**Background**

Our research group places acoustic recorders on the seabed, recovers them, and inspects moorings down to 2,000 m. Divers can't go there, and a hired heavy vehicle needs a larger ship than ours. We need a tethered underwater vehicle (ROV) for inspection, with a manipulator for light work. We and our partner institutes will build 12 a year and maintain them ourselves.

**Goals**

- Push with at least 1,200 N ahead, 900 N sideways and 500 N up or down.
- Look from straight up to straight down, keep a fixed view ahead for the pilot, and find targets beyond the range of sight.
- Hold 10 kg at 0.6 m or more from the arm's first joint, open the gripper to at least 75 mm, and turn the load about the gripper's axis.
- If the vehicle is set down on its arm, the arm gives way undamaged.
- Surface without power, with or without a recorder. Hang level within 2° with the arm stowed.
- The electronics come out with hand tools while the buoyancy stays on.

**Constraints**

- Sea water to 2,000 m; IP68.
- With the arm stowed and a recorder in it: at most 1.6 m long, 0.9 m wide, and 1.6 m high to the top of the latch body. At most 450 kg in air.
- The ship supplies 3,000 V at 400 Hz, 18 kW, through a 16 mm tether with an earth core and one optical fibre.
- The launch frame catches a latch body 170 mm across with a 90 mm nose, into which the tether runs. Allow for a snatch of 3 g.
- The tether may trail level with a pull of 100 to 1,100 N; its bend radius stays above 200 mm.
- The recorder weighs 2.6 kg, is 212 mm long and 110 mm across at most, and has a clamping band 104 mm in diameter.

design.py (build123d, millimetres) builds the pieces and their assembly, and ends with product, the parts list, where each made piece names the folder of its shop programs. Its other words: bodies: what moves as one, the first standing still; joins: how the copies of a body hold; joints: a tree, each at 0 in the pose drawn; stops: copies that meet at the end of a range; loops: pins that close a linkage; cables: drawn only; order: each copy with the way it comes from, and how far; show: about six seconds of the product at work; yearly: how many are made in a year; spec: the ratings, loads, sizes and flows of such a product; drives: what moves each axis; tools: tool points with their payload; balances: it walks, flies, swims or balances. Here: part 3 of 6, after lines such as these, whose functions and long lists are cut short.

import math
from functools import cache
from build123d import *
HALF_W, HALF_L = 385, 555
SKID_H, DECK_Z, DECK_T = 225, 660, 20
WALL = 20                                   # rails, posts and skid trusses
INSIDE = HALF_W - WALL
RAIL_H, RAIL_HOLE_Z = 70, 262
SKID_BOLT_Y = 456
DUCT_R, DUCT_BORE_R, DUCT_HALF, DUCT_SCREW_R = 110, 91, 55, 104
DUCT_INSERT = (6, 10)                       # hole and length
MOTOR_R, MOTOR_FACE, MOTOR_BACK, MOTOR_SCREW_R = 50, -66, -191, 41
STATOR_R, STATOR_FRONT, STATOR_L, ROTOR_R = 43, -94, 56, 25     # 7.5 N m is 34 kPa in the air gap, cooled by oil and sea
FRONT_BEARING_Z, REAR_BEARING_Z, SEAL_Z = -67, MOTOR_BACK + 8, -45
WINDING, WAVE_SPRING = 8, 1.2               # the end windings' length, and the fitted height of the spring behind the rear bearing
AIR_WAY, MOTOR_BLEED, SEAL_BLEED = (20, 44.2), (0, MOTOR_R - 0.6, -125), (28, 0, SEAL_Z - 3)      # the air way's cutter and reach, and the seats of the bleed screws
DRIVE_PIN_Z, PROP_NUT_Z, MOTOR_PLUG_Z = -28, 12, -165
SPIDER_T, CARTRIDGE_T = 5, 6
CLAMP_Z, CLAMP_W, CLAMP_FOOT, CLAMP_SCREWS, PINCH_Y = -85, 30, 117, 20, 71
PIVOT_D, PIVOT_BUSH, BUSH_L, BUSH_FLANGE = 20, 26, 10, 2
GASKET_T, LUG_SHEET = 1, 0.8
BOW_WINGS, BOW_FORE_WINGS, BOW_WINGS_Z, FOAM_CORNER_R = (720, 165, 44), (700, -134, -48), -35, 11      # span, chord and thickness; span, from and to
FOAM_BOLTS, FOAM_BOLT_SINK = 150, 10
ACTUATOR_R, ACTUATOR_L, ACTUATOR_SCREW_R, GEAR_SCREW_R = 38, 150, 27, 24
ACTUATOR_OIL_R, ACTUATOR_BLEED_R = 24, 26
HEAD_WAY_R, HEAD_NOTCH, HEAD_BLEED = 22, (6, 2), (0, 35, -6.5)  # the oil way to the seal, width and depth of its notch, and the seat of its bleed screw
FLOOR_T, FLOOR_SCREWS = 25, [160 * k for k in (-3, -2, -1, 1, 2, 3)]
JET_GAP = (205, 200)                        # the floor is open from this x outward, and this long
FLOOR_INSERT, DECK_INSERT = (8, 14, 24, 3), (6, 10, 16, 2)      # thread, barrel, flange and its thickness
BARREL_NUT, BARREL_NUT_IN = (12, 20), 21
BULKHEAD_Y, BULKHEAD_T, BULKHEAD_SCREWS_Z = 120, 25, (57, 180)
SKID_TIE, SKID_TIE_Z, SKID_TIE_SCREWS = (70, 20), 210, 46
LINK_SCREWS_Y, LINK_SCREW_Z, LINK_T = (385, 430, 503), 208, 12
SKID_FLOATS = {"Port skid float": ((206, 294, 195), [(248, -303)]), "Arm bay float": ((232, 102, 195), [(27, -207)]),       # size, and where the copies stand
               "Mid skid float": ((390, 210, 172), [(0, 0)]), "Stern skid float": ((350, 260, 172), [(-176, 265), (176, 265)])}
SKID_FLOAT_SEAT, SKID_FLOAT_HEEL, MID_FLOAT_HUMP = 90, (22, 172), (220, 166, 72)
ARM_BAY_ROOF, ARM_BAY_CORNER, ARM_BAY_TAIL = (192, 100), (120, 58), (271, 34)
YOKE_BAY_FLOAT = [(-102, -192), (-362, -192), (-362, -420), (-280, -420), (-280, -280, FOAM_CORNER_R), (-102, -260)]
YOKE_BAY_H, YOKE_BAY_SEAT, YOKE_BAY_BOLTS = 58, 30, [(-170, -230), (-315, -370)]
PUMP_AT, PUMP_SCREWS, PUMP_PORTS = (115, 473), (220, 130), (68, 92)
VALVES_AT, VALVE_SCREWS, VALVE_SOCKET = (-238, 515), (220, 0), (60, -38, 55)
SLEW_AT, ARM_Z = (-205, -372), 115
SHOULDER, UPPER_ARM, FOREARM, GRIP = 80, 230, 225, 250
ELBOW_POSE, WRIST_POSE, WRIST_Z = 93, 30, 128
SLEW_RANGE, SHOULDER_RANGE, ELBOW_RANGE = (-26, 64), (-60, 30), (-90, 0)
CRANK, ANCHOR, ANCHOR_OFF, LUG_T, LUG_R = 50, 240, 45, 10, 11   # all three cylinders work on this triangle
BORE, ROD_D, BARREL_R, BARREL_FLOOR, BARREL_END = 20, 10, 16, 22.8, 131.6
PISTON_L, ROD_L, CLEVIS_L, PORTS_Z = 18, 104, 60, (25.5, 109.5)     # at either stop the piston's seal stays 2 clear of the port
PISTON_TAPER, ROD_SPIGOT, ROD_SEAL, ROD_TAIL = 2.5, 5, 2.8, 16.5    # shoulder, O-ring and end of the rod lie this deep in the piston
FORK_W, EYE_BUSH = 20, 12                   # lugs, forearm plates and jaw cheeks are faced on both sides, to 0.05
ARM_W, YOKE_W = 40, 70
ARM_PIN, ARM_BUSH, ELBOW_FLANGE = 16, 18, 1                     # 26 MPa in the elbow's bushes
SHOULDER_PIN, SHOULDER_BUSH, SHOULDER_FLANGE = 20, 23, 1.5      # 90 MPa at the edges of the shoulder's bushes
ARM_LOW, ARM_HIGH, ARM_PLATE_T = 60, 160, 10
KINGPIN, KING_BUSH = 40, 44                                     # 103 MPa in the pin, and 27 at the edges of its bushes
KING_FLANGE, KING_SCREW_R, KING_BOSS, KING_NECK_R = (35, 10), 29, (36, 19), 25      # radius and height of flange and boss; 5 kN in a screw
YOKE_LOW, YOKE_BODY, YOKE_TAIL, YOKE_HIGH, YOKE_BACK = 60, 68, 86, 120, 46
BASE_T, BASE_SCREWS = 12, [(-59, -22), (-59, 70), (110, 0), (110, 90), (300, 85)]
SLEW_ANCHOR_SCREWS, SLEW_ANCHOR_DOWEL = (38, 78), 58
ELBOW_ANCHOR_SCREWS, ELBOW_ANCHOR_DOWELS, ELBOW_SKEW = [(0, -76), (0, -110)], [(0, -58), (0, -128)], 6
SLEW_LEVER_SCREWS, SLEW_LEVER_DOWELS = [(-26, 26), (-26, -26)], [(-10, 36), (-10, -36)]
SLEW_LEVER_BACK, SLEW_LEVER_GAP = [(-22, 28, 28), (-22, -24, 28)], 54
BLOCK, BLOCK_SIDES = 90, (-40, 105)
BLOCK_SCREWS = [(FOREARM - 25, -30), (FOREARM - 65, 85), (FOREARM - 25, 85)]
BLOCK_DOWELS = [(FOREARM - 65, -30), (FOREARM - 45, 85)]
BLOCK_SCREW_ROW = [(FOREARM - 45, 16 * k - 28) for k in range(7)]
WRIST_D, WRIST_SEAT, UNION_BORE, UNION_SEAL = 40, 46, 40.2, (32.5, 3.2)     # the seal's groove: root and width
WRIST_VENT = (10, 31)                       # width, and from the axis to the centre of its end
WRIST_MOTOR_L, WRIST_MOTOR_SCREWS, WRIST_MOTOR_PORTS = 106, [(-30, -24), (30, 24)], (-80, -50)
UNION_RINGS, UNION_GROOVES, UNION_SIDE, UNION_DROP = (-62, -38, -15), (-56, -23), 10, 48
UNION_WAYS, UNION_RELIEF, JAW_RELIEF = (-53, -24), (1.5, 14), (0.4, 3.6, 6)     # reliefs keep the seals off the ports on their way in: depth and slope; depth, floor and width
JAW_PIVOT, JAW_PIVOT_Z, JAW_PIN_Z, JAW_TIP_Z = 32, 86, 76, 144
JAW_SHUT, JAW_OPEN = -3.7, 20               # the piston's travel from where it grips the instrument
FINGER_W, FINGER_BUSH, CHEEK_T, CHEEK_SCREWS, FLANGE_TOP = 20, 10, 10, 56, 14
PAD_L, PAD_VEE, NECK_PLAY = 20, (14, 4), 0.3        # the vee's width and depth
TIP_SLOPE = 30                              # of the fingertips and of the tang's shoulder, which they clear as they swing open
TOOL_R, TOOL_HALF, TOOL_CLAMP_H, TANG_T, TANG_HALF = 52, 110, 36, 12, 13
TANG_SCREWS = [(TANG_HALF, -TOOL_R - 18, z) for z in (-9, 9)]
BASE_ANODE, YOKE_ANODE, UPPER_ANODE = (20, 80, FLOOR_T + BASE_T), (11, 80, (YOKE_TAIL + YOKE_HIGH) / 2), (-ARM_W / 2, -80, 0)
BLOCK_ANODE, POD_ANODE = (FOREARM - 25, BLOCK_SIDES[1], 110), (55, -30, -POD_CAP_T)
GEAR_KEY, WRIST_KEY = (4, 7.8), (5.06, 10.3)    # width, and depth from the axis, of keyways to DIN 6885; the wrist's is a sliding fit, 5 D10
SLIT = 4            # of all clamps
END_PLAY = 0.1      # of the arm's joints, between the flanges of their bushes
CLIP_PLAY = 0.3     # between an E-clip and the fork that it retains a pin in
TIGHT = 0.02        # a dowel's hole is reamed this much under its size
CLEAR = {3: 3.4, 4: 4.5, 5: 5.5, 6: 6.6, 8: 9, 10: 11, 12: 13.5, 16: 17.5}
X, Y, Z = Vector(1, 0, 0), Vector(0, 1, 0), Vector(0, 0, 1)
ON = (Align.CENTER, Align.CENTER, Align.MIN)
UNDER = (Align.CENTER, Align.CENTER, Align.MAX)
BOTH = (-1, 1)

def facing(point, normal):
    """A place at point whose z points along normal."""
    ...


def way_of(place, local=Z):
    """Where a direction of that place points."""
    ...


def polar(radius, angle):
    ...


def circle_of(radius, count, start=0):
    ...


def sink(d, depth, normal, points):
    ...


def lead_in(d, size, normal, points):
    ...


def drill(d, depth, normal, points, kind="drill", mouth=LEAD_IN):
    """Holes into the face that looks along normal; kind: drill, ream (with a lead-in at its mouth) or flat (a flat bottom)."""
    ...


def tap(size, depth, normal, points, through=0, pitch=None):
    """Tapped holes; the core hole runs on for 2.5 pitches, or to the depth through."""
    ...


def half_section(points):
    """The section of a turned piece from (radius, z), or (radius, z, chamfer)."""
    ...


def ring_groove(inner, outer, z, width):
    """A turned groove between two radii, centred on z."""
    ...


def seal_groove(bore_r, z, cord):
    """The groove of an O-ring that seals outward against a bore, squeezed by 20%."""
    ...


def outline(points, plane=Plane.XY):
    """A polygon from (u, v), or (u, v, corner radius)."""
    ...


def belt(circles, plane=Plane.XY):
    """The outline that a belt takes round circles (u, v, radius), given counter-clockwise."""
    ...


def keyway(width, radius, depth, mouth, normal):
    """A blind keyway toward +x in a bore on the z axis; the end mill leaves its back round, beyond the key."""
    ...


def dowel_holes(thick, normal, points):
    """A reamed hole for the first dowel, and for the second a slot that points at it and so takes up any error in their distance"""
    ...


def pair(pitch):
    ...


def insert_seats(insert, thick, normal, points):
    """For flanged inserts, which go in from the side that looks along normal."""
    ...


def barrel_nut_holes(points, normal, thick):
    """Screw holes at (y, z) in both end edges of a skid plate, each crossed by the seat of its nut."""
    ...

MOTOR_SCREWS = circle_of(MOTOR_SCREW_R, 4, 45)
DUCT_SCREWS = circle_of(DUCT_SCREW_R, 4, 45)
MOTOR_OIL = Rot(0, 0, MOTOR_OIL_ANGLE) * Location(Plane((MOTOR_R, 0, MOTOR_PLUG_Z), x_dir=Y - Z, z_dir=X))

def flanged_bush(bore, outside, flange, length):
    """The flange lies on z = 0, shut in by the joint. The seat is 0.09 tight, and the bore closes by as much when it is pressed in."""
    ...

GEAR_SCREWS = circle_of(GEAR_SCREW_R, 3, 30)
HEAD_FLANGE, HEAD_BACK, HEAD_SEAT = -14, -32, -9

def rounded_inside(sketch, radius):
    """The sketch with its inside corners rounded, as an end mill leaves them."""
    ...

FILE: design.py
# ---------------------------------------------------------------- skid

def make_truss():
    """x runs from the inside out."""
    with BuildPart() as truss:
        with BuildSketch(Plane.YZ):
            add(outline([(-HALF_L, 0, 10), (HALF_L, 0, 10), (HALF_L, SKID_H), (-HALF_L, SKID_H)]))
            add(outline([(-88, 42, 12), (88, 42, 12), (88, 190, 12), (-88, 190, 12)]), mode=Mode.SUBTRACT)
            for s in BOTH:
                add(outline([(s * 492, 190, 12), (s * 200, 190, 9), (s * 492, 58, 9)][::s]), mode=Mode.SUBTRACT)
                add(outline([(s * 150, 41, 12), (s * 445, 41, 9), (s * 150, 174, 9)][::s]), mode=Mode.SUBTRACT)
        extrude(amount=WALL)
        drill(CLEAR[8], WALL, X, [(WALL, y, z) for y, z in TRUSS_FLOOR + TRUSS_BULKHEADS + TRUSS_TIES + TRUSS_LINKS])
    return truss.part


TRUSS_FLOOR = [(y, FLOOR_T / 2) for y in FLOOR_SCREWS]
TRUSS_BULKHEADS = [(s * BULKHEAD_Y, z) for s in BOTH for z in BULKHEAD_SCREWS_Z]
TRUSS_TIES = [(s * BULKHEAD_Y + y, SKID_TIE_Z) for s in BOTH for y in pair(SKID_TIE_SCREWS)]
TRUSS_LINKS = [(s * y, LINK_SCREW_Z) for s in BOTH for y in LINK_SCREWS_Y]
FLOOR_PUMP = [(PUMP_AT[0] + x, PUMP_AT[1] + y) for x in pair(PUMP_SCREWS[0]) for y in pair(PUMP_SCREWS[1])]
FLOOR_VALVES = [(VALVES_AT[0] + x, VALVES_AT[1]) for x in pair(VALVE_SCREWS[0])]
SKID_FLOAT_BOLTS = {name: pair(FOAM_BOLTS) for name in SKID_FLOATS} | {"Mid skid float": pair(2 * FOAM_BOLTS)}
FLOOR_FLOATS = {name: [(x + dx, y) for x, y in spots for dx in SKID_FLOAT_BOLTS[name]] for name, (_, spots) in SKID_FLOATS.items()}
FLOOR_ARM = [(SLEW_AT[0] + x, SLEW_AT[1] + y) for x, y in BASE_SCREWS]
FLOOR_INSERTS = sum(FLOOR_FLOATS.values(), FLOOR_PUMP + FLOOR_VALVES + FLOOR_ARM + YOKE_BAY_BOLTS)


def make_skid_floor():
    with BuildPart() as floor:
        with BuildSketch():
            Rectangle(2 * INSIDE, 2 * HALF_L)
            with Locations(*[(s * HALF_W, 0) for s in BOTH]):   # the vertical thrusters blow through, and past the truss
                RectangleRounded(2 * (HALF_W - JET_GAP[0]), JET_GAP[1], 25, mode=Mode.SUBTRACT)
            with Locations((SLEW_AT[0] + 50, -HALF_L)):         # the arm reaches down here
                RectangleRounded(260, 270, 25, mode=Mode.SUBTRACT)
            with Locations(SLEW_AT):                            # takes the kingpin's flange
                Circle(KING_FLANGE[0] + 1, mode=Mode.SUBTRACT)
        extrude(amount=FLOOR_T)
        insert_seats(FLOOR_INSERT, FLOOR_T, -Z, [(x, y, 0) for x, y in FLOOR_INSERTS])
        barrel_nut_holes(TRUSS_FLOOR, Z, FLOOR_T)
    return floor.part


def make_bulkhead():
    top = SKID_TIE_Z - SKID_TIE[1] / 2
    with BuildPart() as bulkhead:
        extrude(outline([(-INSIDE, FLOOR_T), (INSIDE, FLOOR_T), (INSIDE, top), (-INSIDE, top)], Plane.XZ), BULKHEAD_T / 2, both=True)
        barrel_nut_holes([(0, z) for z in BULKHEAD_SCREWS_Z], Y, BULKHEAD_T)
    return bulkhead.part


def make_skid_tie():
    with BuildPart() as tie:
        Box(2 * INSIDE, *SKID_TIE)
        barrel_nut_holes([(y, 0) for y in pair(SKID_TIE_SCREWS)], Z, SKID_TIE[1])
    return tie.part


def make_skid_link():
    """Joins truss and side rail; y = 0 is the skid bolt."""
    low, high = LINK_SCREW_Z - 12, LINK_SCREW_Z + 14
    screws = [y - SKID_BOLT_Y for y in LINK_SCREWS_Y]
    with BuildPart() as link:
        extrude(outline([(screws[0] - 14, low, 5), (screws[2] + 14, low, 5), (screws[2] + 14, high, 5), (17, high, 5), (17, RAIL_HOLE_Z + 18, 10), (-17, RAIL_HOLE_Z + 18, 10), (-17, high, 5), (screws[0] - 14, high, 5)], Plane.YZ), LINK_T / 2, both=True)
        tap(8, LINK_T, X, [(LINK_T / 2, y, LINK_SCREW_Z) for y in screws], through=LINK_T)
        tap(12, LINK_T, X, [(LINK_T / 2, 0, RAIL_HOLE_Z)], through=LINK_T)
    return link.part


def skid_float(name, *lobes):
    """A lobe is a further plan, and its height."""
    width, length, height = SKID_FLOATS[name][0]
    with BuildPart() as block:
        Box(width, length, height, align=ON)
        for plan, rise in lobes:
            extrude(plan, rise, dir=Z)
        drill(CLEAR[8], SKID_FLOAT_SEAT, -Z, [(x, 0, 0) for x in SKID_FLOAT_BOLTS[name]])
        drill(32, height - SKID_FLOAT_SEAT, Z, [(x, 0, height) for x in SKID_FLOAT_BOLTS[name]], "flat")
    return block.part


def heel(start, end, back):
    """The lobe that reaches aft under the skid tie, to the bulkhead."""
    reach, height = SKID_FLOAT_HEEL
    return outline([(start, back), (end, back), (end, back + reach), (start, back + reach)]), height


def make_port_skid_float():
    width, length, _ = SKID_FLOATS["Port skid float"][0]
    return skid_float("Port skid float", heel(*pair(width), length / 2))


def make_arm_bay_float():
    """Its roof reaches forward over the slew cylinder, and its tail to starboard behind the yoke."""
    (width, length, height), (reach, thick), (span, chord) = SKID_FLOATS["Arm bay float"][0], ARM_BAY_ROOF, ARM_BAY_TAIL
    x, y, (cut_x, cut_y) = width / 2, length / 2, ARM_BAY_CORNER
    roof = outline([(-x, cut_y - y - reach), (cut_x - x, -y - reach), (x, -y - reach), (x, 0), (-x, 0)], Plane.XY.offset(height - thick))
    tail = outline([(0, y), (-x - span, y), (-x - span, y - chord), (-x, y - chord, FOAM_CORNER_R), (-x, 0), (0, 0)])
    return skid_float("Arm bay float", (roof, thick), (tail, height), heel(-x - span, x, y))


def make_yoke_bay_float():
    """Lies round the arm's base, under the sweep of the yoke's tail."""
    with BuildPart() as block:
        extrude(outline(YOKE_BAY_FLOAT), YOKE_BAY_H, dir=Z)
        drill(CLEAR[8], YOKE_BAY_SEAT, -Z, [(x, y, 0) for x, y in YOKE_BAY_BOLTS])
        drill(32, YOKE_BAY_H - YOKE_BAY_SEAT, Z, [(x, y, YOKE_BAY_H) for x, y in YOKE_BAY_BOLTS], "flat")
    return block.part


def make_mid_skid_float():
    """Its hump stands between the mid beams."""
    with BuildSketch(Plane.XY.offset(SKID_FLOATS["Mid skid float"][0][2])) as hump:
        Rectangle(*MID_FLOAT_HUMP[:2])
    return skid_float("Mid skid float", (hump.sketch, MID_FLOAT_HUMP[2]))


def make_stern_skid_float():
    return skid_float("Stern skid float")


def make_pump_unit():
    with BuildPart() as pump:
        with BuildSketch(Plane.XY.offset(80)):
            add(outline([(-200, 0), (215, 0), (215, 30), (200, 42), (130, 42), (130, 56), (-130, 56), (-140, 50), (-200, 50)]))
        revolve(axis=Axis((0, 0, 80), X))
        with Locations(*[(x, 0, 0) for x in pair(PUMP_SCREWS[0])]):
            Box(30, PUMP_SCREWS[1] + 24, 10, align=ON)
            Box(30, 70, 50, align=ON)
        sink(CLEAR[8], 10, -Z, [(x - PUMP_AT[0], y - PUMP_AT[1], 0) for x, y in FLOOR_PUMP])
        sink(12, 10, -X, [(-200, 0, 80)])
        sink(6, 8, X, [(215, 0, z) for z in PUMP_PORTS])
    return pump.part


VALVE_PORTS = [(x, y) for x in (-80, -48, -16, 16, 48, 80) for y in (-18, 18)]      # five pairs of service ports, then pressure and return


def make_valve_pack():
    with BuildPart() as pack:
        Box(196, 76, 86, align=ON)
        Box(VALVE_SCREWS[0] + 22, 76, 10, align=ON)
        with Locations(*[(x, y, 86) for x, y in VALVE_PORTS]):
            Cylinder(6, 10, align=ON)
        sink(CLEAR[8], 10, -Z, [(x, 0, 0) for x in pair(VALVE_SCREWS[0])])
        sink(12, 10, -Y, [VALVE_SOCKET])
    return pack.part


# ---------------------------------------------------------------- hydraulic cylinder: z runs from the anchor pin to the rod, the pins lie on y

GLAND_FACE, GLAND_THREAD, GLAND_SEAL = BARREL_END - 20, 14.5, 3


def make_barrel():
    with BuildPart() as barrel:
        revolve(half_section([(0, -12), (BARREL_R, -12, 2), (BARREL_R, BARREL_END, 0.5), (12, BARREL_END), (12, BARREL_END - GLAND_THREAD), (BORE / 2, BARREL_END - GLAND_THREAD, 1), (BORE / 2, BARREL_FLOOR), (0, BARREL_FLOOR)]), Axis.Z)
        ring_groove(BORE / 2 - 1, BORE / 2 + 0.5, PORTS_Z[1], 6.4)    # keeps the piston's seal off the port on its way in
        with Locations((0, 0, 18)):
            Box(2 * BARREL_R, LUG_T + 0.4, 40, align=UNDER, mode=Mode.SUBTRACT)
        with Locations(*[(0, s * (FORK_W / 2 + 5), 18) for s in BOTH]):
            Box(2 * BARREL_R, 10, 40, align=UNDER, mode=Mode.SUBTRACT)
        drill(10, FORK_W, Y, [(0, FORK_W / 2, 0)], "ream")
        tap(6, 7, Y, [(0, BARREL_R, z) for z in PORTS_Z], through=7)
    return barrel.part


def make_gland():
    """z = 0 is the face toward the piston."""
    with BuildPart() as gland:
        revolve(half_section([(5.03, 0), (BORE / 2 - 0.03, 0, 0.5), (BORE / 2 - 0.03, 9.5), (12, 9.5, 1), (12, 20), (BARREL_R, 20), (BARREL_R, 26, 0.5), (8, 26), (8, 22), (5.03, 22)]), Axis.Z)
        seal_groove(BORE / 2, GLAND_SEAL, 1.5)
        ring_groove(11, 13, 18.75, 2.5)
        ring_groove(4, 6.6, 15, 2.8)      # rod seal
        drill(3, 3, Z, [(x, 0, 26) for x in pair(24)])      # for a pin spanner
    return gland.part


def piston_seal_z(length, tail, nose):
    return (tail + length - nose) / 2


def piston(length, tail, nose):
    """The rod's spigot carries an O-ring into the bored socket, which shuts the thread off from the rod side."""
    rim, socket, floor = BORE / 2 - 0.03, ROD_D / 2 + 0.02, length - ROD_SPIGOT
    with BuildPart() as body:
        revolve(half_section([(0, 0), (8.5, 0), (rim, tail), (rim, length - nose), (7.5, length), (socket + 0.4, length), (socket, length - 1), (socket, floor), (0, floor)]), Axis.Z)
        seal_groove(BORE / 2, piston_seal_z(length, tail, nose), 2)
        tap(8, floor, Z, [(0, 0, floor)], through=floor)
        drill(2.5, 3, -Z, [(x, 0, 0) for x in pair(12.5)])      # a pin spanner tightens it against the clevis
    return body.part


def make_piston():
    return piston(PISTON_L, PISTON_TAPER, PISTON_TAPER)


def make_jaw_piston():
    """With the jaw open its nose stops on the gland, before its seal reaches the port's relief."""
    return piston(JAW_PISTON_L, JAW_PISTON_TAIL, JAW_PISTON_NOSE)


def piston_rod(length):
    """z = 0 is the piston's face; the clevis stands at length."""
    with BuildPart() as rod:
        revolve(half_section([(0, -ROD_TAIL), (4, -ROD_TAIL, 0.8), (4, -ROD_SPIGOT), (ROD_D / 2, -ROD_SPIGOT, 0.2), (ROD_D / 2, length + 14, 1), (0, length + 14)]), Axis.Z)
        ring_groove(3.1, 4.5, -ROD_SPIGOT - 1.25, 2.5)
        seal_groove(ROD_D / 2, -ROD_SEAL, 1.5)
    return rod.part


def make_piston_rod():
    return piston_rod(ROD_L)


JAW_GLAND, JAW_PISTON, JAW_PISTON_L, JAW_PISTON_TAIL, JAW_PISTON_NOSE, JAW_FLOOR = -20, -58, 18, 5.5, 3.5, -62
JAW_ROD_L = JAW_PIN_Z - CLEVIS_L - JAW_PISTON - JAW_PISTON_L


def make_jaw_rod():
    return piston_rod(JAW_ROD_L)


def make_clevis():
    """DIN 71752 G 10 x 40; origin on its pin."""
    with BuildPart() as clevis:
        with Locations((0, 0, -CLEVIS_L)):
            Cylinder(9, 15, align=ON)
        with Locations((0, 0, 12)):
            Box(20, FORK_W, CLEVIS_L - 2, align=UNDER)
        chamfer(clevis.faces().sort_by(Axis.Z)[-1].edges().filter_by(Axis.Y), 5)
        with Locations((0, 0, -40)):
            Box(20, LUG_T + 0.2, 60, align=ON, mode=Mode.SUBTRACT)
        sink(10, 20, -Z, [(0, 0, -CLEVIS_L)])
        sink(10, 20, Y, [(0, 10, 0)])
    return clevis.part


# ---------------------------------------------------------------- arm: z is the height above the floor, and the arm points to -y

SLEW_MID = sum(SLEW_RANGE) / 2
SLEW_CRANK, SLEW_ANCHOR = polar(CRANK, 90 - SLEW_MID), (ANCHOR, ANCHOR_OFF)
SLEW_LUG_Z = YOKE_LOW - LUG_T
SHOULDER_CRANK, SHOULDER_ANCHOR = polar(CRANK, 90 + sum(SHOULDER_RANGE) / 2), (ANCHOR, ANCHOR_OFF)      # y, z from the shoulder
ELBOW_CRANK_TURN = 180 - sum(ELBOW_RANGE) / 2 + ELBOW_SKEW
ELBOW_CRANK, ELBOW_ANCHOR = polar(CRANK, ELBOW_CRANK_TURN), Vector(-ANCHOR_OFF, ANCHOR).rotate(Axis.Z, ELBOW_SKEW)             # x, y from the elbow
FOREARM_TURN = ELBOW_POSE - 90
KING_SEAT, KING_TOP = YOKE_LOW - BUSH_FLANGE, YOKE_HIGH + BUSH_FLANGE + 0.3
KING_SCREWS = circle_of(KING_SCREW_R, 6)
YOKE_FOOT = [(0, 0, KING_NECK_R + 0.5), (*SLEW_LEVER_DOWELS[0], 8), *[(x, y, 8.5) for x, y in SLEW_LEVER_SCREWS], (*SLEW_LEVER_DOWELS[1], 8)]


def make_arm_base():
    """Origin on the slew axis."""
    with BuildPart() as base:
        extrude(outline([(-72, -38, 12), (125, -38, 12), (338, 15, 12), (338, 106, 12), (100, 106, 30), (-72, 86, 12)], Plane.XY.offset(FLOOR_T)), BASE_T)
        with Locations((0, 0, FLOOR_T)):
            Cylinder(*KING_BOSS, align=ON)
            Cylinder(KING_NECK_R, KING_SEAT - FLOOR_T, align=ON)
        extrude(belt([(ANCHOR + x, ANCHOR_OFF, 13) for x in SLEW_ANCHOR_SCREWS], Plane.XY.offset(FLOOR_T)), SLEW_LUG_Z - FLOOR_T)
        sink(KINGPIN, KING_SEAT - FLOOR_T, -Z, [(0, 0, FLOOR_T)])
        lead_in(KINGPIN, 1, -Z, [(0, 0, FLOOR_T)])
        tap(6, KING_BOSS[1], -Z, [(x, y, FLOOR_T) for x, y in KING_SCREWS], through=KING_BOSS[1])
        drill(8 - TIGHT, SLEW_LUG_Z - FLOOR_T, Z, [(ANCHOR + SLEW_ANCHOR_DOWEL, ANCHOR_OFF, SLEW_LUG_Z)], "ream")
        drill(CLEAR[8], BASE_T, Z, [(x, y, FLOOR_T + BASE_T) for x, y in BASE_SCREWS])
        tap(8, SLEW_LUG_Z - FLOOR_T, Z, [(ANCHOR + x, ANCHOR_OFF, SLEW_LUG_Z) for x in SLEW_ANCHOR_SCREWS], through=SLEW_LUG_Z - FLOOR_T)
        tap(6, BASE_T, Z, [BASE_ANODE], through=BASE_T)
    return base.part


def make_slew_anchor():
    with BuildPart() as anchor:
        extrude(belt([(0, 0, LUG_R), (SLEW_ANCHOR_SCREWS[1], 0, 13)]), LUG_T)
        drill(EYE_BUSH, LUG_T, Z, [(0, 0, LUG_T)], "ream")
        drill(8, LUG_T, Z, [(SLEW_ANCHOR_DOWEL, 0, LUG_T)], "ream")
        drill(CLEAR[8], LUG_T, Z, [(x, 0, LUG_T) for x in SLEW_ANCHOR_SCREWS])
    return anchor.part


def make_kingpin():
    """Pushed up through the base, with 0.02 of play, and screwed to it by its flange."""
    (rim, thick), seat, journal = KING_FLANGE, KINGPIN / 2 - 0.01, KINGPIN / 2 - 0.03
    with BuildPart() as pin:
        revolve(half_section([(0, FLOOR_T - thick), (rim, FLOOR_T - thick, 0.5), (rim, FLOOR_T, 0.5), (seat, FLOOR_T, 0.8), (seat, KING_SEAT - 2), (journal, KING_SEAT - 1), (journal, KING_TOP, 0.8), (0, KING_TOP)]), Axis.Z)
        tap(16, 26, Z, [(0, 0, KING_TOP)])
        drill(CLEAR[6], thick, -Z, [(x, y, FLOOR_T - thick) for x, y in KING_SCREWS])
    return pin.part

def make_wrist_bush():
    return flanged_bush(WRIST_D, WRIST_SEAT, 52, BUSH_L)


def make_slew_lever():
    """Hangs under the yoke and reaches round the base's neck, so it has no share in the joint's end play."""
    with BuildPart() as lever:
        extrude(belt([(*SLEW_CRANK, LUG_R), *SLEW_LEVER_BACK]), LUG_T)
        sink(SLEW_LEVER_GAP, LUG_T, Z, [(0, 0, LUG_T)])
        drill(EYE_BUSH, LUG_T, Z, [(*SLEW_CRANK, LUG_T)], "ream")
        dowel_holes(LUG_T, -Z, [(x, y, 0) for x, y in SLEW_LEVER_DOWELS])
        drill(CLEAR[8], LUG_T, Z, [(x, y, LUG_T) for x, y in SLEW_LEVER_SCREWS])
    return lever.part


def make_yoke():
    tail, lug_z = ANCHOR - SHOULDER, ARM_Z + ANCHOR_OFF
    half = YOKE_W / 2
    with BuildPart() as yoke:
        extrude(outline([(-SHOULDER - 22, ARM_Z - 22, 12), (-48, YOKE_BODY), (YOKE_BACK, YOKE_BODY), (YOKE_BACK, YOKE_HIGH), (-44, YOKE_HIGH, 12), (-SHOULDER + 14, ARM_Z + 22, 12), (-SHOULDER - 22, ARM_Z + 22, 20)], Plane.YZ), half, both=True)
        extrude(outline([(YOKE_BACK, YOKE_TAIL), (tail + LUG_R, YOKE_TAIL, 20), (tail + LUG_R, lug_z + LUG_R, LUG_R - 1), (tail - 14, lug_z + LUG_R, LUG_R), (tail - 14, YOKE_HIGH, 12), (YOKE_BACK, YOKE_HIGH)], Plane.YZ), 11, both=True)
        with Locations(*[(s * (LUG_T / 2 + 5), tail, lug_z - 20) for s in BOTH]):
            Box(10, 40, 40, align=ON, mode=Mode.SUBTRACT)
        extrude(belt(YOKE_FOOT, Plane.XY.offset(YOKE_LOW)), YOKE_BODY - YOKE_LOW)
        with BuildSketch():
            with Locations((0, -SHOULDER - 18)):
                RectangleRounded(ARM_W + 2 * (SHOULDER_FLANGE + END_PLAY), 100, 9)
        extrude(amount=lug_z, mode=Mode.SUBTRACT)
        sink(KING_BUSH, YOKE_HIGH - YOKE_LOW, Z, [(0, 0, YOKE_HIGH)])
        drill(SHOULDER_PIN, YOKE_W, X, [(half, -SHOULDER, ARM_Z)], "ream")
        drill(EYE_BUSH, LUG_T, X, [(LUG_T / 2, tail, lug_z)], "ream")
        tap(8, 17, -Z, [(x, y, YOKE_LOW) for x, y in SLEW_LEVER_SCREWS])
        drill(8 - TIGHT, 12, -Z, [(x, y, YOKE_LOW) for x, y in SLEW_LEVER_DOWELS], "ream")
        tap(6, 11, X, [YOKE_ANODE])
    return yoke.part


def make_upper_arm():
    """Origin on the shoulder axis."""
    low, high = ARM_LOW + ELBOW_FLANGE + END_PLAY - ARM_Z, ARM_HIGH - ARM_Z
    end = -UPPER_ARM - ARM_W / 2
    with BuildPart() as arm:
        extrude(outline([(-46, -26), (-46, high), (-140, high), (-140, high - ELBOW_FLANGE), (end, high - ELBOW_FLANGE), (end, low), (-170, low)], Plane.YZ), ARM_W / 2, both=True)
        fillet(arm.edges().filter_by(Axis.Z).group_by(Axis.Y)[0], ARM_W / 2 - 1)
        extrude(outline([(-46, -26), (0, -22), (0, 22), (-46, 22, 9), (-46, 36), (-50, 36), (-50, 0)], Plane.YZ), ARM_W / 2, both=True)
        with Locations(facing((0, 0, 0), X)):
            Cylinder(22, ARM_W)
        extrude(belt([(0, 0, 21), (*SHOULDER_CRANK, LUG_R), (-52, high - 9, 8)], Plane.YZ), LUG_T / 2, both=True)
        extrude(outline([(-110, -18, 10), (-110, 16, 10), (-190, 16, 10), (-190, -34, 10)], Plane.YZ), ARM_W / 2, both=True, mode=Mode.SUBTRACT)
        drill(SHOULDER_BUSH, ARM_W, X, [(ARM_W / 2, 0, 0)], "ream")
        drill(EYE_BUSH, LUG_T, X, [(LUG_T / 2, *SHOULDER_CRANK)], "ream")
        drill(ARM_BUSH, high - ELBOW_FLANGE - low, Z, [(0, -UPPER_ARM, high - ELBOW_FLANGE)], "ream")
        tap(8, 17, Z, [(x, y, high) for x, y in ELBOW_ANCHOR_SCREWS])
        drill(8 - TIGHT, 12, Z, [(x, y, high) for x, y in ELBOW_ANCHOR_DOWELS], "ream")
        tap(6, 11, -X, [UPPER_ANODE])
    return arm.part


ELBOW_ANCHOR_AT = (ELBOW_ANCHOR.X, ELBOW_ANCHOR.Y - UPPER_ARM)


def make_elbow_anchor():
    x, y = ELBOW_ANCHOR_AT
    with BuildPart() as anchor:
        extrude(outline([(x - LUG_R, y + LUG_R, LUG_R - 1), (x - LUG_R, y - LUG_R, LUG_R - 1), (-50, y - LUG_R, 3), (-30, -138, 8), (14, -138, 8), (14, -48, 8), (-12.5, -48, 3), (-12.5, -4, 8), (-24, y + LUG_R, 8)]), LUG_T)
        drill(EYE_BUSH, LUG_T, Z, [(x, y, LUG_T)], "ream")
        dowel_holes(LUG_T, Z, [(u, v, LUG_T) for u, v in ELBOW_ANCHOR_DOWELS])
        drill(CLEAR[8], LUG_T, Z, [(u, v, LUG_T) for u, v in ELBOW_ANCHOR_SCREWS])
    return anchor.part


def make_forearm_plate():
    """Origin on the elbow axis, x along the forearm."""
    crank = polar(CRANK, ELBOW_CRANK_TURN - FOREARM_TURN)
    near, far = BLOCK_SIDES
    with BuildPart() as plate:
        extrude(outline([(0, -22), (FOREARM - BLOCK, near), (FOREARM, near, 4), (FOREARM, far, 4), (FOREARM - BLOCK, far, 4), (FOREARM - BLOCK, 36, 16), (0, 22)]), ARM_PLATE_T)
        extrude(belt([(0, 0, 22), (*crank, LUG_R)]), ARM_PLATE_T)
        drill(ARM_PIN, ARM_PLATE_T, Z, [(0, 0, ARM_PLATE_T)], "ream")
        drill(EYE_BUSH, ARM_PLATE_T, Z, [(*crank, ARM_PLATE_T)], "ream")
        drill(CLEAR[8], ARM_PLATE_T, Z, [(x, y, ARM_PLATE_T) for x, y in BLOCK_SCREWS])
        dowel_holes(ARM_PLATE_T, Z, [(x, y, ARM_PLATE_T) for x, y in BLOCK_DOWELS])
        drill(CLEAR[5], ARM_PLATE_T, Z, [(x, y, ARM_PLATE_T) for x, y in BLOCK_SCREW_ROW])
    return plate.part


BLOCK_STUDS = [(52, 138)]
UNION_PORTS = [(s * UNION_SIDE, groove) for s, groove in zip(BOTH, UNION_WAYS)]


def make_wrist_block():
    near, far = BLOCK_SIDES
    back = FOREARM - BLOCK
    with BuildPart() as block:
        extrude(outline([(back, near, 4), (FOREARM, near, 4), (FOREARM, far, 4), (back, far, 4)], Plane.XY.offset(ARM_LOW)), ARM_HIGH - ARM_LOW)
        sink(UNION_BORE, BLOCK, X, [(FOREARM, 0, WRIST_Z)])
        sink(WRIST_SEAT, BUSH_L, X, [(FOREARM, 0, WRIST_Z)])
        lead_in(UNION_BORE, 1, X, [(FOREARM - BUSH_L, 0, WRIST_Z)])     # for the rotary seals
        deep, slope = UNION_RELIEF
        with Locations(*[facing((FOREARM + z, 0, WRIST_Z), s * X) for z in UNION_WAYS for s in BOTH]):
            Cone(UNION_BORE / 2 + deep, UNION_BORE / 2 - deep, 2 * deep / math.tan(math.radians(slope)), align=ON, mode=Mode.SUBTRACT)
        sink(WRIST_SEAT, 14 + BUSH_L, -X, [(back, 0, WRIST_Z)])
        sink(54, 14, -X, [(back, 0, WRIST_Z)])
        with BuildSketch(Plane.YZ.offset(back)):    # the coupling's room floods and drains under the motor, so the sea presses on both ends of the spindle
            SlotCenterPoint((0, WRIST_Z - WRIST_D / 2), (0, WRIST_Z - WRIST_VENT[1]), WRIST_VENT[0])
        extrude(amount=14, mode=Mode.SUBTRACT)
        with BuildSketch(Plane.YZ.offset(back)):    # lightening pocket
            with Locations((66, 110)):
                RectangleRounded(50, 52, 9)
        extrude(amount=45, mode=Mode.SUBTRACT)
        tap(6, 13, -X, [(back, y, WRIST_Z + z) for y, z in WRIST_MOTOR_SCREWS])
        for normal, z in ((Z, ARM_HIGH), (-Z, ARM_LOW)):
            tap(8, 17, normal, [(x, y, z) for x, y in BLOCK_SCREWS])
            tap(5, 7.5, normal, [(x, y, z) for x, y in BLOCK_SCREW_ROW])
            drill(8 - TIGHT, 12, normal, [(x, y, z) for x, y in BLOCK_DOWELS], "ream")      # they bring the plates' elbow holes in line
        tap(6, 11, Y, [BLOCK_ANODE])
        for y, groove in UNION_PORTS:       # oil ways to the jaw
            tap(6, 8, -X, [(back, y, WRIST_Z - UNION_DROP)], through=BLOCK + groove)
            tap(6, 10, -Z, [(FOREARM + groove, y, ARM_LOW)], through=WRIST_Z - ARM_LOW - 14)
        tap(8, 14, X, [(FOREARM, y, z) for y, z in BLOCK_STUDS])     # a spare fixing for a light or a cutter
    return block.part


CHEEK_X = FINGER_W / 2 + 0.5 + CHEEK_T / 2
JAW_W = 2 * CHEEK_X + CHEEK_T
SPINDLE_END, SPINDLE_SOCKET = -85, 15.5


def make_wrist_spindle():
    """z = 0 is the wrist block's face. It is also the jaw's cylinder."""
    journal, (deep, floor, width), port_z = WRIST_D / 2 - 0.03, JAW_RELIEF, UNION_GROOVES[1]
    relief = [(BORE / 2, port_z + width / 2), (BORE / 2 + deep, port_z + floor / 2), (BORE / 2 + deep, port_z - floor / 2), (BORE / 2, port_z - width / 2)]
    with BuildPart() as spindle:
        revolve(half_section([(8.025, SPINDLE_END), (journal, SPINDLE_END, 1), (journal, BUSH_FLANGE), (42, BUSH_FLANGE, 0.5), (42, FLANGE_TOP, 1), (17, FLANGE_TOP), (17, 0), (12, 0), (12, -GLAND_THREAD),
                              (BORE / 2, -GLAND_THREAD, 1), *relief, (BORE / 2, JAW_FLOOR), (0, JAW_FLOOR), (0, SPINDLE_END + SPINDLE_SOCKET), (8.025, SPINDLE_END + SPINDLE_SOCKET)]), Axis.Z)
        for z in UNION_RINGS:
            ring_groove(UNION_SEAL[0] / 2, 21, z, UNION_SEAL[1])
        for z in UNION_GROOVES:
            ring_groove(18, 21, z, 4)
        ring_groove(18.75, 21, 14 - BLOCK - BUSH_FLANGE - 1, 1.85)
        keyway(*WRIST_KEY, SPINDLE_SOCKET, SPINDLE_END, -Z)        # for the motor's key DIN 6885 5 x 5
        drill(3, 10, X, [(18.5, 0, z) for z in UNION_GROOVES])
        screws = [(x, y, BUSH_FLANGE) for x in pair(2 * CHEEK_X) for y in pair(CHEEK_SCREWS)]
        drill(CLEAR[5], FLANGE_TOP - BUSH_FLANGE, -Z, screws)
        drill(10, 6, -Z, screws, "flat")
    return spindle.part


def make_rotary_seal():
    """A PTFE ring on an O-ring, as it is sold: the bore squeezes it by 0.5. It bridges a gap of 0.2 a side at 200 bar."""
    root = UNION_SEAL[0] / 2
    with BuildPart() as seal:
        Torus(root + 1.05, 1.3)
        revolve(half_section([(root + 2.15, -1.4), (UNION_BORE / 2 + 0.25, -1.4, 0.3), (UNION_BORE / 2 + 0.25, 1.4, 0.3), (root + 2.15, 1.4)]), Axis.Z)
    return seal.part


def make_wrist_motor():
    """Orbital motor; its flange lies on z = 0 and its body below."""
    with BuildPart() as motor:
        revolve(half_section([(0, -WRIST_MOTOR_L), (30, -WRIST_MOTOR_L, 3), (30, 0), (26.95, 0), (26.95, 3), (8.02, 3), (8.02, -20), (0, -20)]), Axis.Z)
        extrude(belt([(*WRIST_MOTOR_SCREWS[0], 7), (*WRIST_MOTOR_SCREWS[1], 7)]), -10)
        sink(16.04, 30, Z, [(0, 0, 10)])
        sink(CLEAR[6], 10, Z, [(x, y, 0) for x, y in WRIST_MOTOR_SCREWS])
        for z in WRIST_MOTOR_PORTS:
            sink(6, 8, -X, [(-30, 0, z)])
    return motor.part


def make_wrist_motor_shaft():
    with BuildPart() as shaft:
        with Locations((0, 0, -20)):
            Cylinder(8, 40, align=ON)
        with Locations((7.5, 0, 4)):
            Box(5, 4.96, 16, align=ON)
    return shaft.part


def make_jaw_cheek():
    with BuildPart() as cheek:
        extrude(outline([(-36, FLANGE_TOP), (36, FLANGE_TOP), (36, 50, 20), (JAW_PIVOT + 10, JAW_PIVOT_Z - 10, 8), (JAW_PIVOT + 10, JAW_PIVOT_Z + 10, 9), (-JAW_PIVOT - 10, JAW_PIVOT_Z + 10, 9), (-JAW_PIVOT - 10, JAW_PIVOT_Z - 10, 8), (-36, 50, 20)], Plane.YZ), CHEEK_T / 2, both=True)
        sink(30, CHEEK_T, X, [(CHEEK_T / 2, 0, 48)])
        drill(8, CHEEK_T, X, [(CHEEK_T / 2, s * JAW_PIVOT, JAW_PIVOT_Z) for s in BOTH], "ream")
        tap(5, 12, -Z, [(0, y, FLANGE_TOP) for y in pair(CHEEK_SCREWS)])
    return cheek.part


def make_finger():
    """Origin on its pivot; the thin tail takes the clevis pin in a slot. The vee in its pad seats bars to 50 across; thicker ones lie in the hook behind it."""
    pad, tip = TANG_T / 2 - JAW_PIVOT, JAW_TIP_Z - JAW_PIVOT_Z
    pin = Vector(-JAW_PIVOT, JAW_PIN_Z - JAW_PIVOT_Z)
    near, far = (pin.normalized() * reach for reach in (JAW_PIVOT - 0.5, (pin + Y * JAW_SHUT).length + 0.3))
    heel, middle = tip - PAD_L, tip - PAD_L / 2
    vee = [(pad, middle + PAD_VEE[0] / 2), (pad + PAD_VEE[1], middle, 4.5), (pad, middle - PAD_VEE[0] / 2)]
    blade = [(10, -10, 9), (10, 24, 20), (pad + 10, tip + 10 * math.tan(math.radians(TIP_SLOPE)), 3), (pad, tip), *vee, (pad, heel), (pad + 14, heel, 4.5), (-10, 14, 10), (-10, -10, 9)]
    with BuildPart() as finger:
        extrude(outline(blade, Plane.YZ), FINGER_W / 2, both=True)
        with BuildSketch(mode=Mode.PRIVATE) as tail:
            add(outline(blade))
            add(belt([(0, 0, 11.5), (far.X, far.Y, 11)]))
        extrude(Plane.YZ.offset(0.1) * rounded_inside(tail.sketch, 4.5), 4.8, dir=X)
        extrude(belt([(near.X, near.Y, 5.05), (far.X, far.Y, 5.05)], Plane.YZ), 6, mode=Mode.SUBTRACT)
        drill(FINGER_BUSH, FINGER_W, X, [(FINGER_W / 2, 0, 0)], "ream")
    return finger.part


def make_tool_clamp():
    """z is the instrument's axis; the tang points to -y, and its neck keys the fingers' pads between shoulder and head."""
    neck, head = GRIP - JAW_TIP_Z - NECK_PLAY / 2, GRIP - JAW_TIP_Z + PAD_L + NECK_PLAY / 2
    with BuildPart() as clamp:
        with BuildSketch(mode=Mode.PRIVATE) as plan:
            Circle(TOOL_R + 6)
            add(outline([(-TANG_HALF, -head - 7), (TANG_HALF, -head - 7), (TANG_HALF, 0), (-TANG_HALF, 0)]))
            add(outline([(0, -12), (0, 12), (-TOOL_R - 23, 12), (-TOOL_R - 23, -12)]))
        extrude(rounded_inside(plan.sketch, 7), TOOL_CLAMP_H / 2, both=True)
        sink(2 * TOOL_R + 0.04, TOOL_CLAMP_H, Z, [(0, 0, TOOL_CLAMP_H / 2)])
        for s in BOTH:
            extrude(outline([(-neck, s * TANG_T / 2), (-neck + (20 - TANG_T / 2) * math.tan(math.radians(TIP_SLOPE)), s * 20), (-head - 8, s * 20), (-head - 8, s * 11), (-head, s * 11), (-head, s * TANG_T / 2)], Plane.YZ), 14, both=True, mode=Mode.SUBTRACT)
        with Locations((-TOOL_R - 10, 0, 0)):
            Box(30, SLIT, TOOL_CLAMP_H, mode=Mode.SUBTRACT)
        ear = 12 - SLIT / 2
        drill(CLEAR[6], ear, Y, [(-TOOL_R - 16, 12, 0)])
        tap(6, ear, -Y, [(-TOOL_R - 16, -12, 0)], through=ear)
        tap(5, 17, X, TANG_SCREWS)      # for a lanyard or a tag
    return clamp.part


def make_instrument():
    with BuildPart() as body:
        revolve(half_section([(0, -TOOL_HALF + 4), (48, -TOOL_HALF + 4), (48, -72), (TOOL_R + 3, -66), (TOOL_R + 3, -24), (TOOL_R, -22), (TOOL_R, 60), (48, 66), (48, TOOL_HALF - 4), (0, TOOL_HALF - 4)]), Axis.Z)
        with Locations((0, 0, -45)), PolarLocations(TOOL_R + 3, 20):
            Box(5, 7, 34, mode=Mode.SUBTRACT)
    return body.part


def make_instrument_cap():
    with BuildPart() as cap:
        revolve(half_section([(30, 0), (58, 0, 2), (58, -16, 2), (48, -16, 0.8), (48, -4), (30, -4)]), Axis.Z)
        ring_groove(47, 48.4, -5.5, 3)      # thread relief
        ring_groove(57, 59, -8, 2)
    return cap.part


# ---------------------------------------------------------------- standard parts

def sleeve(bore, outside, length):
    with BuildPart() as ring:
        Cylinder(outside / 2, length, align=ON)
        if bore:
            Cylinder(bore / 2, length, align=ON, mode=Mode.SUBTRACT)
    return ring.part


def plain_bush(bore, outside, length):
    """As it sits, 0.04 tight; it is pressed in flush with a flat anvil."""
    inner, outer = bore / 2 + 0.02, outside / 2 + 0.02
    with BuildPart() as bush:
        revolve(half_section([(inner, 0, 0.3), (outer, 0, 0.4), (outer, length, 0.4), (inner, length, 0.3)]), Axis.Z)
    return bush.part


def collar_bush(bore, outside, length, flange, thick):
    """The same with a flange, which lies on z = 0; the length takes it in, as in ISO 3547."""
    inner, outer = bore / 2 + 0.03, outside / 2 + 0.02
    with BuildPart() as bush:
        revolve(half_section([(inner, thick - length), (outer, thick - length, 0.5), (outer, 0), (flange / 2, 0), (flange / 2, thick, thick / 2), (inner, thick, 0.5)]), Axis.Z)
    return bush.part


def flanged_insert(insert, length):
    """Its flange lies flush at z = 0. The knurled barrel reaches through the plate, so that the screw clamps metal."""
    size, barrel, flange, thick = insert
    with BuildPart() as nut:
        revolve(half_section([(size / 2, 0), (size / 2, -length), (barrel / 2 + 0.02, -length, 0.5), (barrel / 2 + 0.02, -thick), (flange / 2, -thick), (flange / 2, 0)]), Axis.Z)
    return nut.part


def make_duct_insert():
    outside, length = DUCT_INSERT
    with BuildPart() as insert:
        Cylinder(outside / 2, length, align=UNDER)
        sink(5, length, Z, [(0, 0, 0)])
    return insert.part


def make_barrel_nut():
    d, length = BARREL_NUT
    with BuildPart() as nut:
        Cylinder(d / 2, length)
        sink(8, d, X, [(d / 2, 0, 0)])
        with Locations((0, 0, length / 2)):
            Box(d, 1.6, 2, align=UNDER, mode=Mode.SUBTRACT)
    return nut.part


def hexagon(across, top):
    with BuildSketch(Plane.XY.offset(top)) as socket:
        RegularPolygon(across / 2, 6, major_radius=False)
    return socket.sketch


def cap_screw(size, length):
    head, key = {4: (7, 3), 5: (8.5, 4), 6: (10, 5), 8: (13, 6), 10: (16, 8), 12: (18, 10), 16: (24, 14)}[size]
    with BuildPart() as screw:
        revolve(half_section([(0, -length), (size / 2, -length, 0.6), (size / 2, 0), (head / 2, 0), (head / 2, size, size / 12), (0, size)]), Axis.Z)
        extrude(hexagon(key, size), -0.55 * size, mode=Mode.SUBTRACT)
    return screw.part


def button_screw(size, length):
    head, key = {3: (5.7, 2), 4: (7.6, 2.5), 5: (9.5, 3), 6: (10.5, 4), 8: (14, 5), 10: (17.5, 6)}[size]
    high = 0.55 * size
    with BuildPart() as screw:
        revolve(half_section([(0, -length), (size / 2, -length, 0.4), (size / 2, 0), (head / 2, 0), (head / 2, 0.15 * high), (0.45 * head, 0.4 * high), (0.2 * head, high), (0, high)]), Axis.Z)
        extrude(hexagon(key, high), -0.6 * high, mode=Mode.SUBTRACT)
    return screw.part


def hexagon_head(size, length, across, high):
    with BuildPart() as bolt:
        extrude(hexagon(across, 0), high)
        Cylinder(size / 2, length, align=UNDER)
    return bolt.part


def shoulder_screw(d, length, size, thread, head, high):
    with BuildPart() as screw:
        r = d / 2 - 0.015
        revolve(half_section([(0, -length - thread), (size / 2, -length - thread, 0.6), (size / 2, -length), (r, -length), (r, 0), (head / 2, 0), (head / 2, high, 0.6), (0, high)]), Axis.Z)
        extrude(hexagon(d / 2, high), -0.6 * high, mode=Mode.SUBTRACT)
    return screw.part


def tapping_screw(length):
    with BuildPart() as screw:
        revolve(half_section([(0, -length), (0.65, -length), (3.15, 5 - length), (3.15, 0), (6, 0), (6, 3), (4, 5.2), (0, 5.2)]), Axis.Z)
    return screw.part


def set_screw(size, length):
    with BuildPart() as screw:
        revolve(half_section([(0, -length), (size / 2, -length, 0.6), (size / 2, 0), (0, 0)]), Axis.Z)
        extrude(hexagon(size / 2, 0), -3, mode=Mode.SUBTRACT)
    return screw.part


def lock_nut(size):
    across, body, high = {8: (13, 6.8, 9.2), 10: (16, 8.4, 11.4), 12: (18, 10.8, 14.4), 16: (24, 14.8, 19.6)}[size]
    with BuildPart() as nut:
        extrude(hexagon(across, 0), body)
        Cylinder(0.45 * across, high, align=ON)
        Cylinder(size / 2, high, align=ON, mode=Mode.SUBTRACT)
    return nut.part


def make_thin_nut_m10():
    with BuildPart() as nut:
        extrude(hexagon(16, 0), 5)
        Cylinder(5, 5, align=ON, mode=Mode.SUBTRACT)
    return nut.part


def dowel(d, length):
    with BuildPart() as pin:
        revolve(half_section([(0, 0), (d / 2, 0, d / 10), (d / 2, length, d / 10), (0, length)]), Axis.Z)
    return pin.part


def clip_pin(d, grip, groove, clip):
    """A headed pin with a groove for an E-clip just beyond its grip."""
    with BuildPart() as pin:
        revolve(half_section([(0, -grip - 4), (d / 2 - 0.015, -grip - 4, 0.8), (d / 2 - 0.015, 0), (0.7 * d, 0), (0.7 * d, 2, 0.5), (0, 2)]), Axis.Z)
        ring_groove(groove / 2, d, -grip - CLIP_PLAY - clip / 2, clip + 0.05)
    return pin.part


def o_ring(bore, cord):
    with BuildPart() as ring:
        Torus((bore + cord) / 2, cord / 2)
    return ring.part


def open_clip(groove, outside, thick, gap):
    with BuildPart() as clip:
        add(sleeve(groove, outside, thick))
        Box(outside, gap, thick, align=(Align.MIN, Align.CENTER, Align.MIN), mode=Mode.SUBTRACT)
    return clip.part


def lip_seal(bore, outside, width):
    with BuildPart() as seal:
        revolve(half_section([(outside / 2, 0), (outside / 2, width), (bore / 2, width), (bore / 2, 1), (bore / 2 + 1, 1), (bore / 2 + 1, width - 1.5), (outside / 2 - 1, width - 1.5), (outside / 2 - 1, 0)]), Axis.Z)
    return seal.part


PLUG_L, ELBOW_PLUG, STUD, ELBOW_STUD = 44, (20, 30), 12, 9
POWER_PLUG_L, POWER_ELBOW, POWER_STUD = 56, (24, 38), 12


def make_connector():
    """Bulkhead connector with its keyed, moulded plug."""
    with BuildPart() as connector:
        add(hexagon_head(12, STUD, 17, 6))
        revolve(half_section([(0, 6), (9.5, 6), (9.5, 26, 1), (7.5, 26), (6, PLUG_L), (0, PLUG_L)]), Axis.Z)
    return connector.part


def make_elbow_connector():
    """The same with a plug that leaves toward +x."""
    high, reach = ELBOW_PLUG
    with BuildPart() as connector:
        add(hexagon_head(12, ELBOW_STUD, 17, 6))
        revolve(half_section([(0, 6), (9.5, 6), (9.5, high + 8, 3), (0, high + 8)]), Axis.Z)
        with Locations(facing((0, 0, high), X)):
            Cylinder(6.5, reach, align=ON)
    return connector.part


def make_power_connector():
    with BuildPart() as connector:
        add(hexagon_head(20, POWER_STUD + 8, 24, 7))
        revolve(half_section([(0, 7), (13.5, 7), (13.5, 32, 1), (11, 32), (9, POWER_PLUG_L), (0, POWER_PLUG_L)]), Axis.Z)
    return connector.part


def make_power_elbow():
    high, reach = POWER_ELBOW
    with BuildPart() as connector:
        add(hexagon_head(20, POWER_STUD, 24, 7))
        revolve(half_section([(0, 7), (13.5, 7), (13.5, high + 11, 3), (0, high + 11)]), Axis.Z)
        with Locations(facing((0, 0, high), X)):
            Cylinder(9, reach, align=ON)
    return connector.part


def make_tether_gland():
    with BuildPart() as gland:
        add(hexagon_head(24, 11, 32, 10))
        revolve(half_section([(0, 10), (15, 10), (15, 30, 2), (12, 30), (10, 55), (0, 55)]), Axis.Z)
    return gland.part


FITTING = (10, 14)


def make_hose_fitting():
    """Elbow with a taper thread; the hose leaves toward +x."""
    high, reach = FITTING
    with BuildPart() as fitting:
        Cylinder(3, 5, align=UNDER)
        Box(9, 9, high + 4, align=ON)
        with Locations(facing((0, 0, high), X)):
            Cylinder(4, reach, align=ON)
        sink(2.5, high + 6, -Z, [(0, 0, -5)])
        sink(2.5, reach, X, [(reach, 0, high)])
    return fitting.part


# ---------------------------------------------------------------- where each copy stands, on which body, and how it goes in

places, bodies, joins, joints, loops, drives = {}, {"frame": []}, [], [], [], []
FLIP, HALF_TURN, HERE = Rot(180, 0, 0), Rot(0, 0, 180), Location()


def frame_at(point, x, z):
    return Location(Plane(Vector(point), x_dir=Vector(x), z_dir=Vector(z)))


def listed(vector):
    return [round(v, 4) for v in Vector(vector)]


def fit(piece, where, body="frame", way=Z, travel=80, join=None):
    """One step: copies of a piece come from way, as the first one sees it. join: (other copy, kind)."""
    where = [where] if isinstance(where, Location) else where
    first = len(places.setdefault(piece, [])) + 1
    names = [f"{piece}-{first + k}" for k in range(len(where))]
    places[piece] += where
    bodies.setdefault(body, []).extend(names)
    joins.extend([name, *join] for name in names if join)
    return {"put": names, "from": listed(way_of(where[0], way)), "travel": travel}


def copy_of(step):
    return step["put"][0]


def together(*steps):
    return {**steps[0], "put": [name for step in steps for name in step["put"]]}


def screws(piece, at, normal, points, body="frame", travel=80):
    """Screws whose heads lie at points of the place at, on the face that looks along normal."""
    return fit(piece, [at * facing(p, normal) for p in points], body, travel=travel)


def washed(piece, at, normal, points, travel=80):
    """M8 screws that bear on polyethylene, each on its washer."""
    return [screws("Washer M8", at, normal, points), screws(piece, at, normal, [Vector(p) + normal * 1.6 for p in points], travel=travel)]


def group(name, steps, way, travel):
    """Built aside, then brought in from way."""
    return [{"group": name, "steps": steps}, {"put": ["@" + name], "from": listed(way), "travel": travel}]


def bearing(size, at, outer_body, inner_body, way, seat=None, shaft=None):
    rings = together(fit(f"Bearing {size} outer ring", at, outer_body, way, 140), fit(f"Bearing {size} inner ring", at, inner_body, way))
    joins.extend([ring, other, "press"] for ring, other in zip(rings["put"], (seat, shaft)) if other)
    return rings


def hinge(name, on, moves, at, axis=Z, **more):
    joints.append({"name": name, "type": "hinge", "on": on, "moves": moves, "at": listed(at.position), "axis": listed(way_of(at, axis)), **more})


def loop(first, second, at, axis=Z, **more):
    loops.append({"between": [first, second], "at": listed(at.position), "axis": listed(way_of(at, axis)), **more})


def thruster(name, at, body, mount="Thruster clamp"):
    """The steps that build one thruster with its clamp. Its connector is wired through the open end, before the dome goes on.
    In the vehicle, oil is pumped in at the manifold until it runs clear from both bleed screws."""
    rotor = name + " propeller"
    on = lambda z: at * Pos(0, 0, z)
    housing, shaft, dome = fit("Motor housing", at, body), fit("Motor shaft", at, rotor), fit("Motor dome", at, body)
    bleed_up = at if mount == "Thruster clamp" else at * Rot(0, 0, 90)
    cartridge, duct = fit("Seal cartridge", bleed_up, body), fit("Duct", at, body)
    stator = fit("Stator", at, body, -Z, 120, (copy_of(housing), "glue"))
    magnets = fit("Rotor", on(STATOR_FRONT - STATOR_L), rotor, -Z, 90, (copy_of(shaft), "glue"))
    clamp = fit(mount, on(CLAMP_Z), body, Z, 60, (copy_of(housing), "clamp"))
    inserts = fit("Duct insert", [at * facing((x, y, -DUCT_HALF), -Z) for x, y in DUCT_SCREWS], body, travel=20, join=(copy_of(duct), "press"))
    hinge(name, body, rotor, on(FRONT_BEARING_Z))
    drives.append({"joint": name, "by": [copy_of(stator), copy_of(magnets)], "rated": 7.5, "peak": 12, "speed": 10800, "brake": False})
    spider_z = MOTOR_FACE + CARTRIDGE_T
    return [housing, stator, fit("Hose fitting", at * MOTOR_OIL, body), fit("Elbow connector", at * MOTOR_PLUG, body), screws("Bleed screw", at, Y, [MOTOR_BLEED], body),
            clamp, screws("Cap screw M6x25", on(CLAMP_Z), X, [(15, PINCH_Y, 0)], body), screws("Set screw M6x12", on(CLAMP_Z), X, [(MOTOR_R + 10, 0, 0)], body),
            bearing(6202, on(FRONT_BEARING_Z), body, rotor, Z, copy_of(housing), copy_of(shaft)),
            *group(name + " rotor", [shaft, magnets, bearing(6002, on(REAR_BEARING_Z), body, rotor, -Z, shaft=copy_of(shaft))], way_of(at, -Z), 230),
            fit("Shaft clip", on(FRONT_BEARING_Z + 11.05), rotor, -X, 40),
            *group(name + " dome", [dome, fit("Wave washer", on(REAR_BEARING_Z - WAVE_SPRING), body), fit("O-ring 87x2", on(MOTOR_BACK + 3.5), body),
                                    screws("Filler screw", at, -Z, [(0, 0, MOTOR_BACK - MOTOR_R + 1)], body)], way_of(at, -Z), 60),
            fit("O-ring 46x2", on(MOTOR_FACE + 5), body, travel=110),
            *group(name + " seal", [cartridge, fit("Shaft seal", on(SEAL_Z), body, join=(copy_of(cartridge), "press")), screws("Bleed screw", bleed_up, X, [SEAL_BLEED], body)], way_of(at), 110),
            fit("Spider", on(spider_z), body, travel=110), screws("Cap screw M5x20", at, Z, [(x, y, spider_z + SPIDER_T) for x, y in MOTOR_SCREWS], body),
            fit("Dowel 5x28", at * facing((-14, 0, DRIVE_PIN_Z), X), rotor, join=(copy_of(shaft), "press")),
            fit("Propeller", at, rotor), fit("Washer M10", on(PROP_NUT_Z), rotor), fit("Lock nut M10", on(PROP_NUT_Z + 2), rotor),
            *group(name + " duct", [duct, inserts], way_of(at), 120), screws("Button screw M5x16", at, -Z, [(x, y, spider_z) for x, y in DUCT_SCREWS], body)]


def actuator(name, at, output):
    """The steps that build one rotary actuator, and its drive. The connector's tail is plugged to the motor, and wound back by the turns that close the can."""
    on = lambda z: at * Pos(0, 0, z)
    head, shaft = fit("Actuator head", at), fit("Output shaft", at, output, -Z)
    gear = together(fit("Gearmotor", at, way=-Z), fit("Gearmotor output", at, output))
    drives.append({"joint": name, "by": gear["put"], "rated": 20, "peak": 30, "speed": 20, "brake": True})
    can = [fit("Actuator can", at), fit("Elbow connector", at * ACTUATOR_PLUG), fit("Hose fitting", at * ACTUATOR_OIL), screws("Filler screw", at, -Z, [(0, ACTUATOR_BLEED_R, -ACTUATOR_L)])]
    return [head, *[bearing(6002, on(HEAD_SEAT - 9 * k), "frame", output, -Z, copy_of(head), copy_of(shaft)) for k in (1, 2)], shaft,
            fit("Shaft seal", on(-4), join=(copy_of(head), "press")), screws("Bleed screw", at, Y, [HEAD_BLEED]), gear, screws("Cap screw M4x12", at, -Z, [(x, y, HEAD_BACK - 6) for x, y in GEAR_SCREWS], travel=30),
            fit("O-ring 62x2", on(HEAD_FLANGE - 4), way=-Z, travel=130), *group(name + " can", can, way_of(at, -Z), 130)]


def earthed(at, body="frame"):
    return [fit("Earth lug", at, body, travel=20), screws("Button screw M4x6", at, Z, [(0, 0, LUG_SHEET)], body, 20)]


def barrel_nuts(at, points, normal):
    """For the screws at (y, z) in both ends of a skid plate."""
    return fit("Barrel nut", [at * frame_at((s * (INSIDE - BARREL_NUT_IN), y, z), X, normal) for s in BOTH for y, z in points], travel=30)
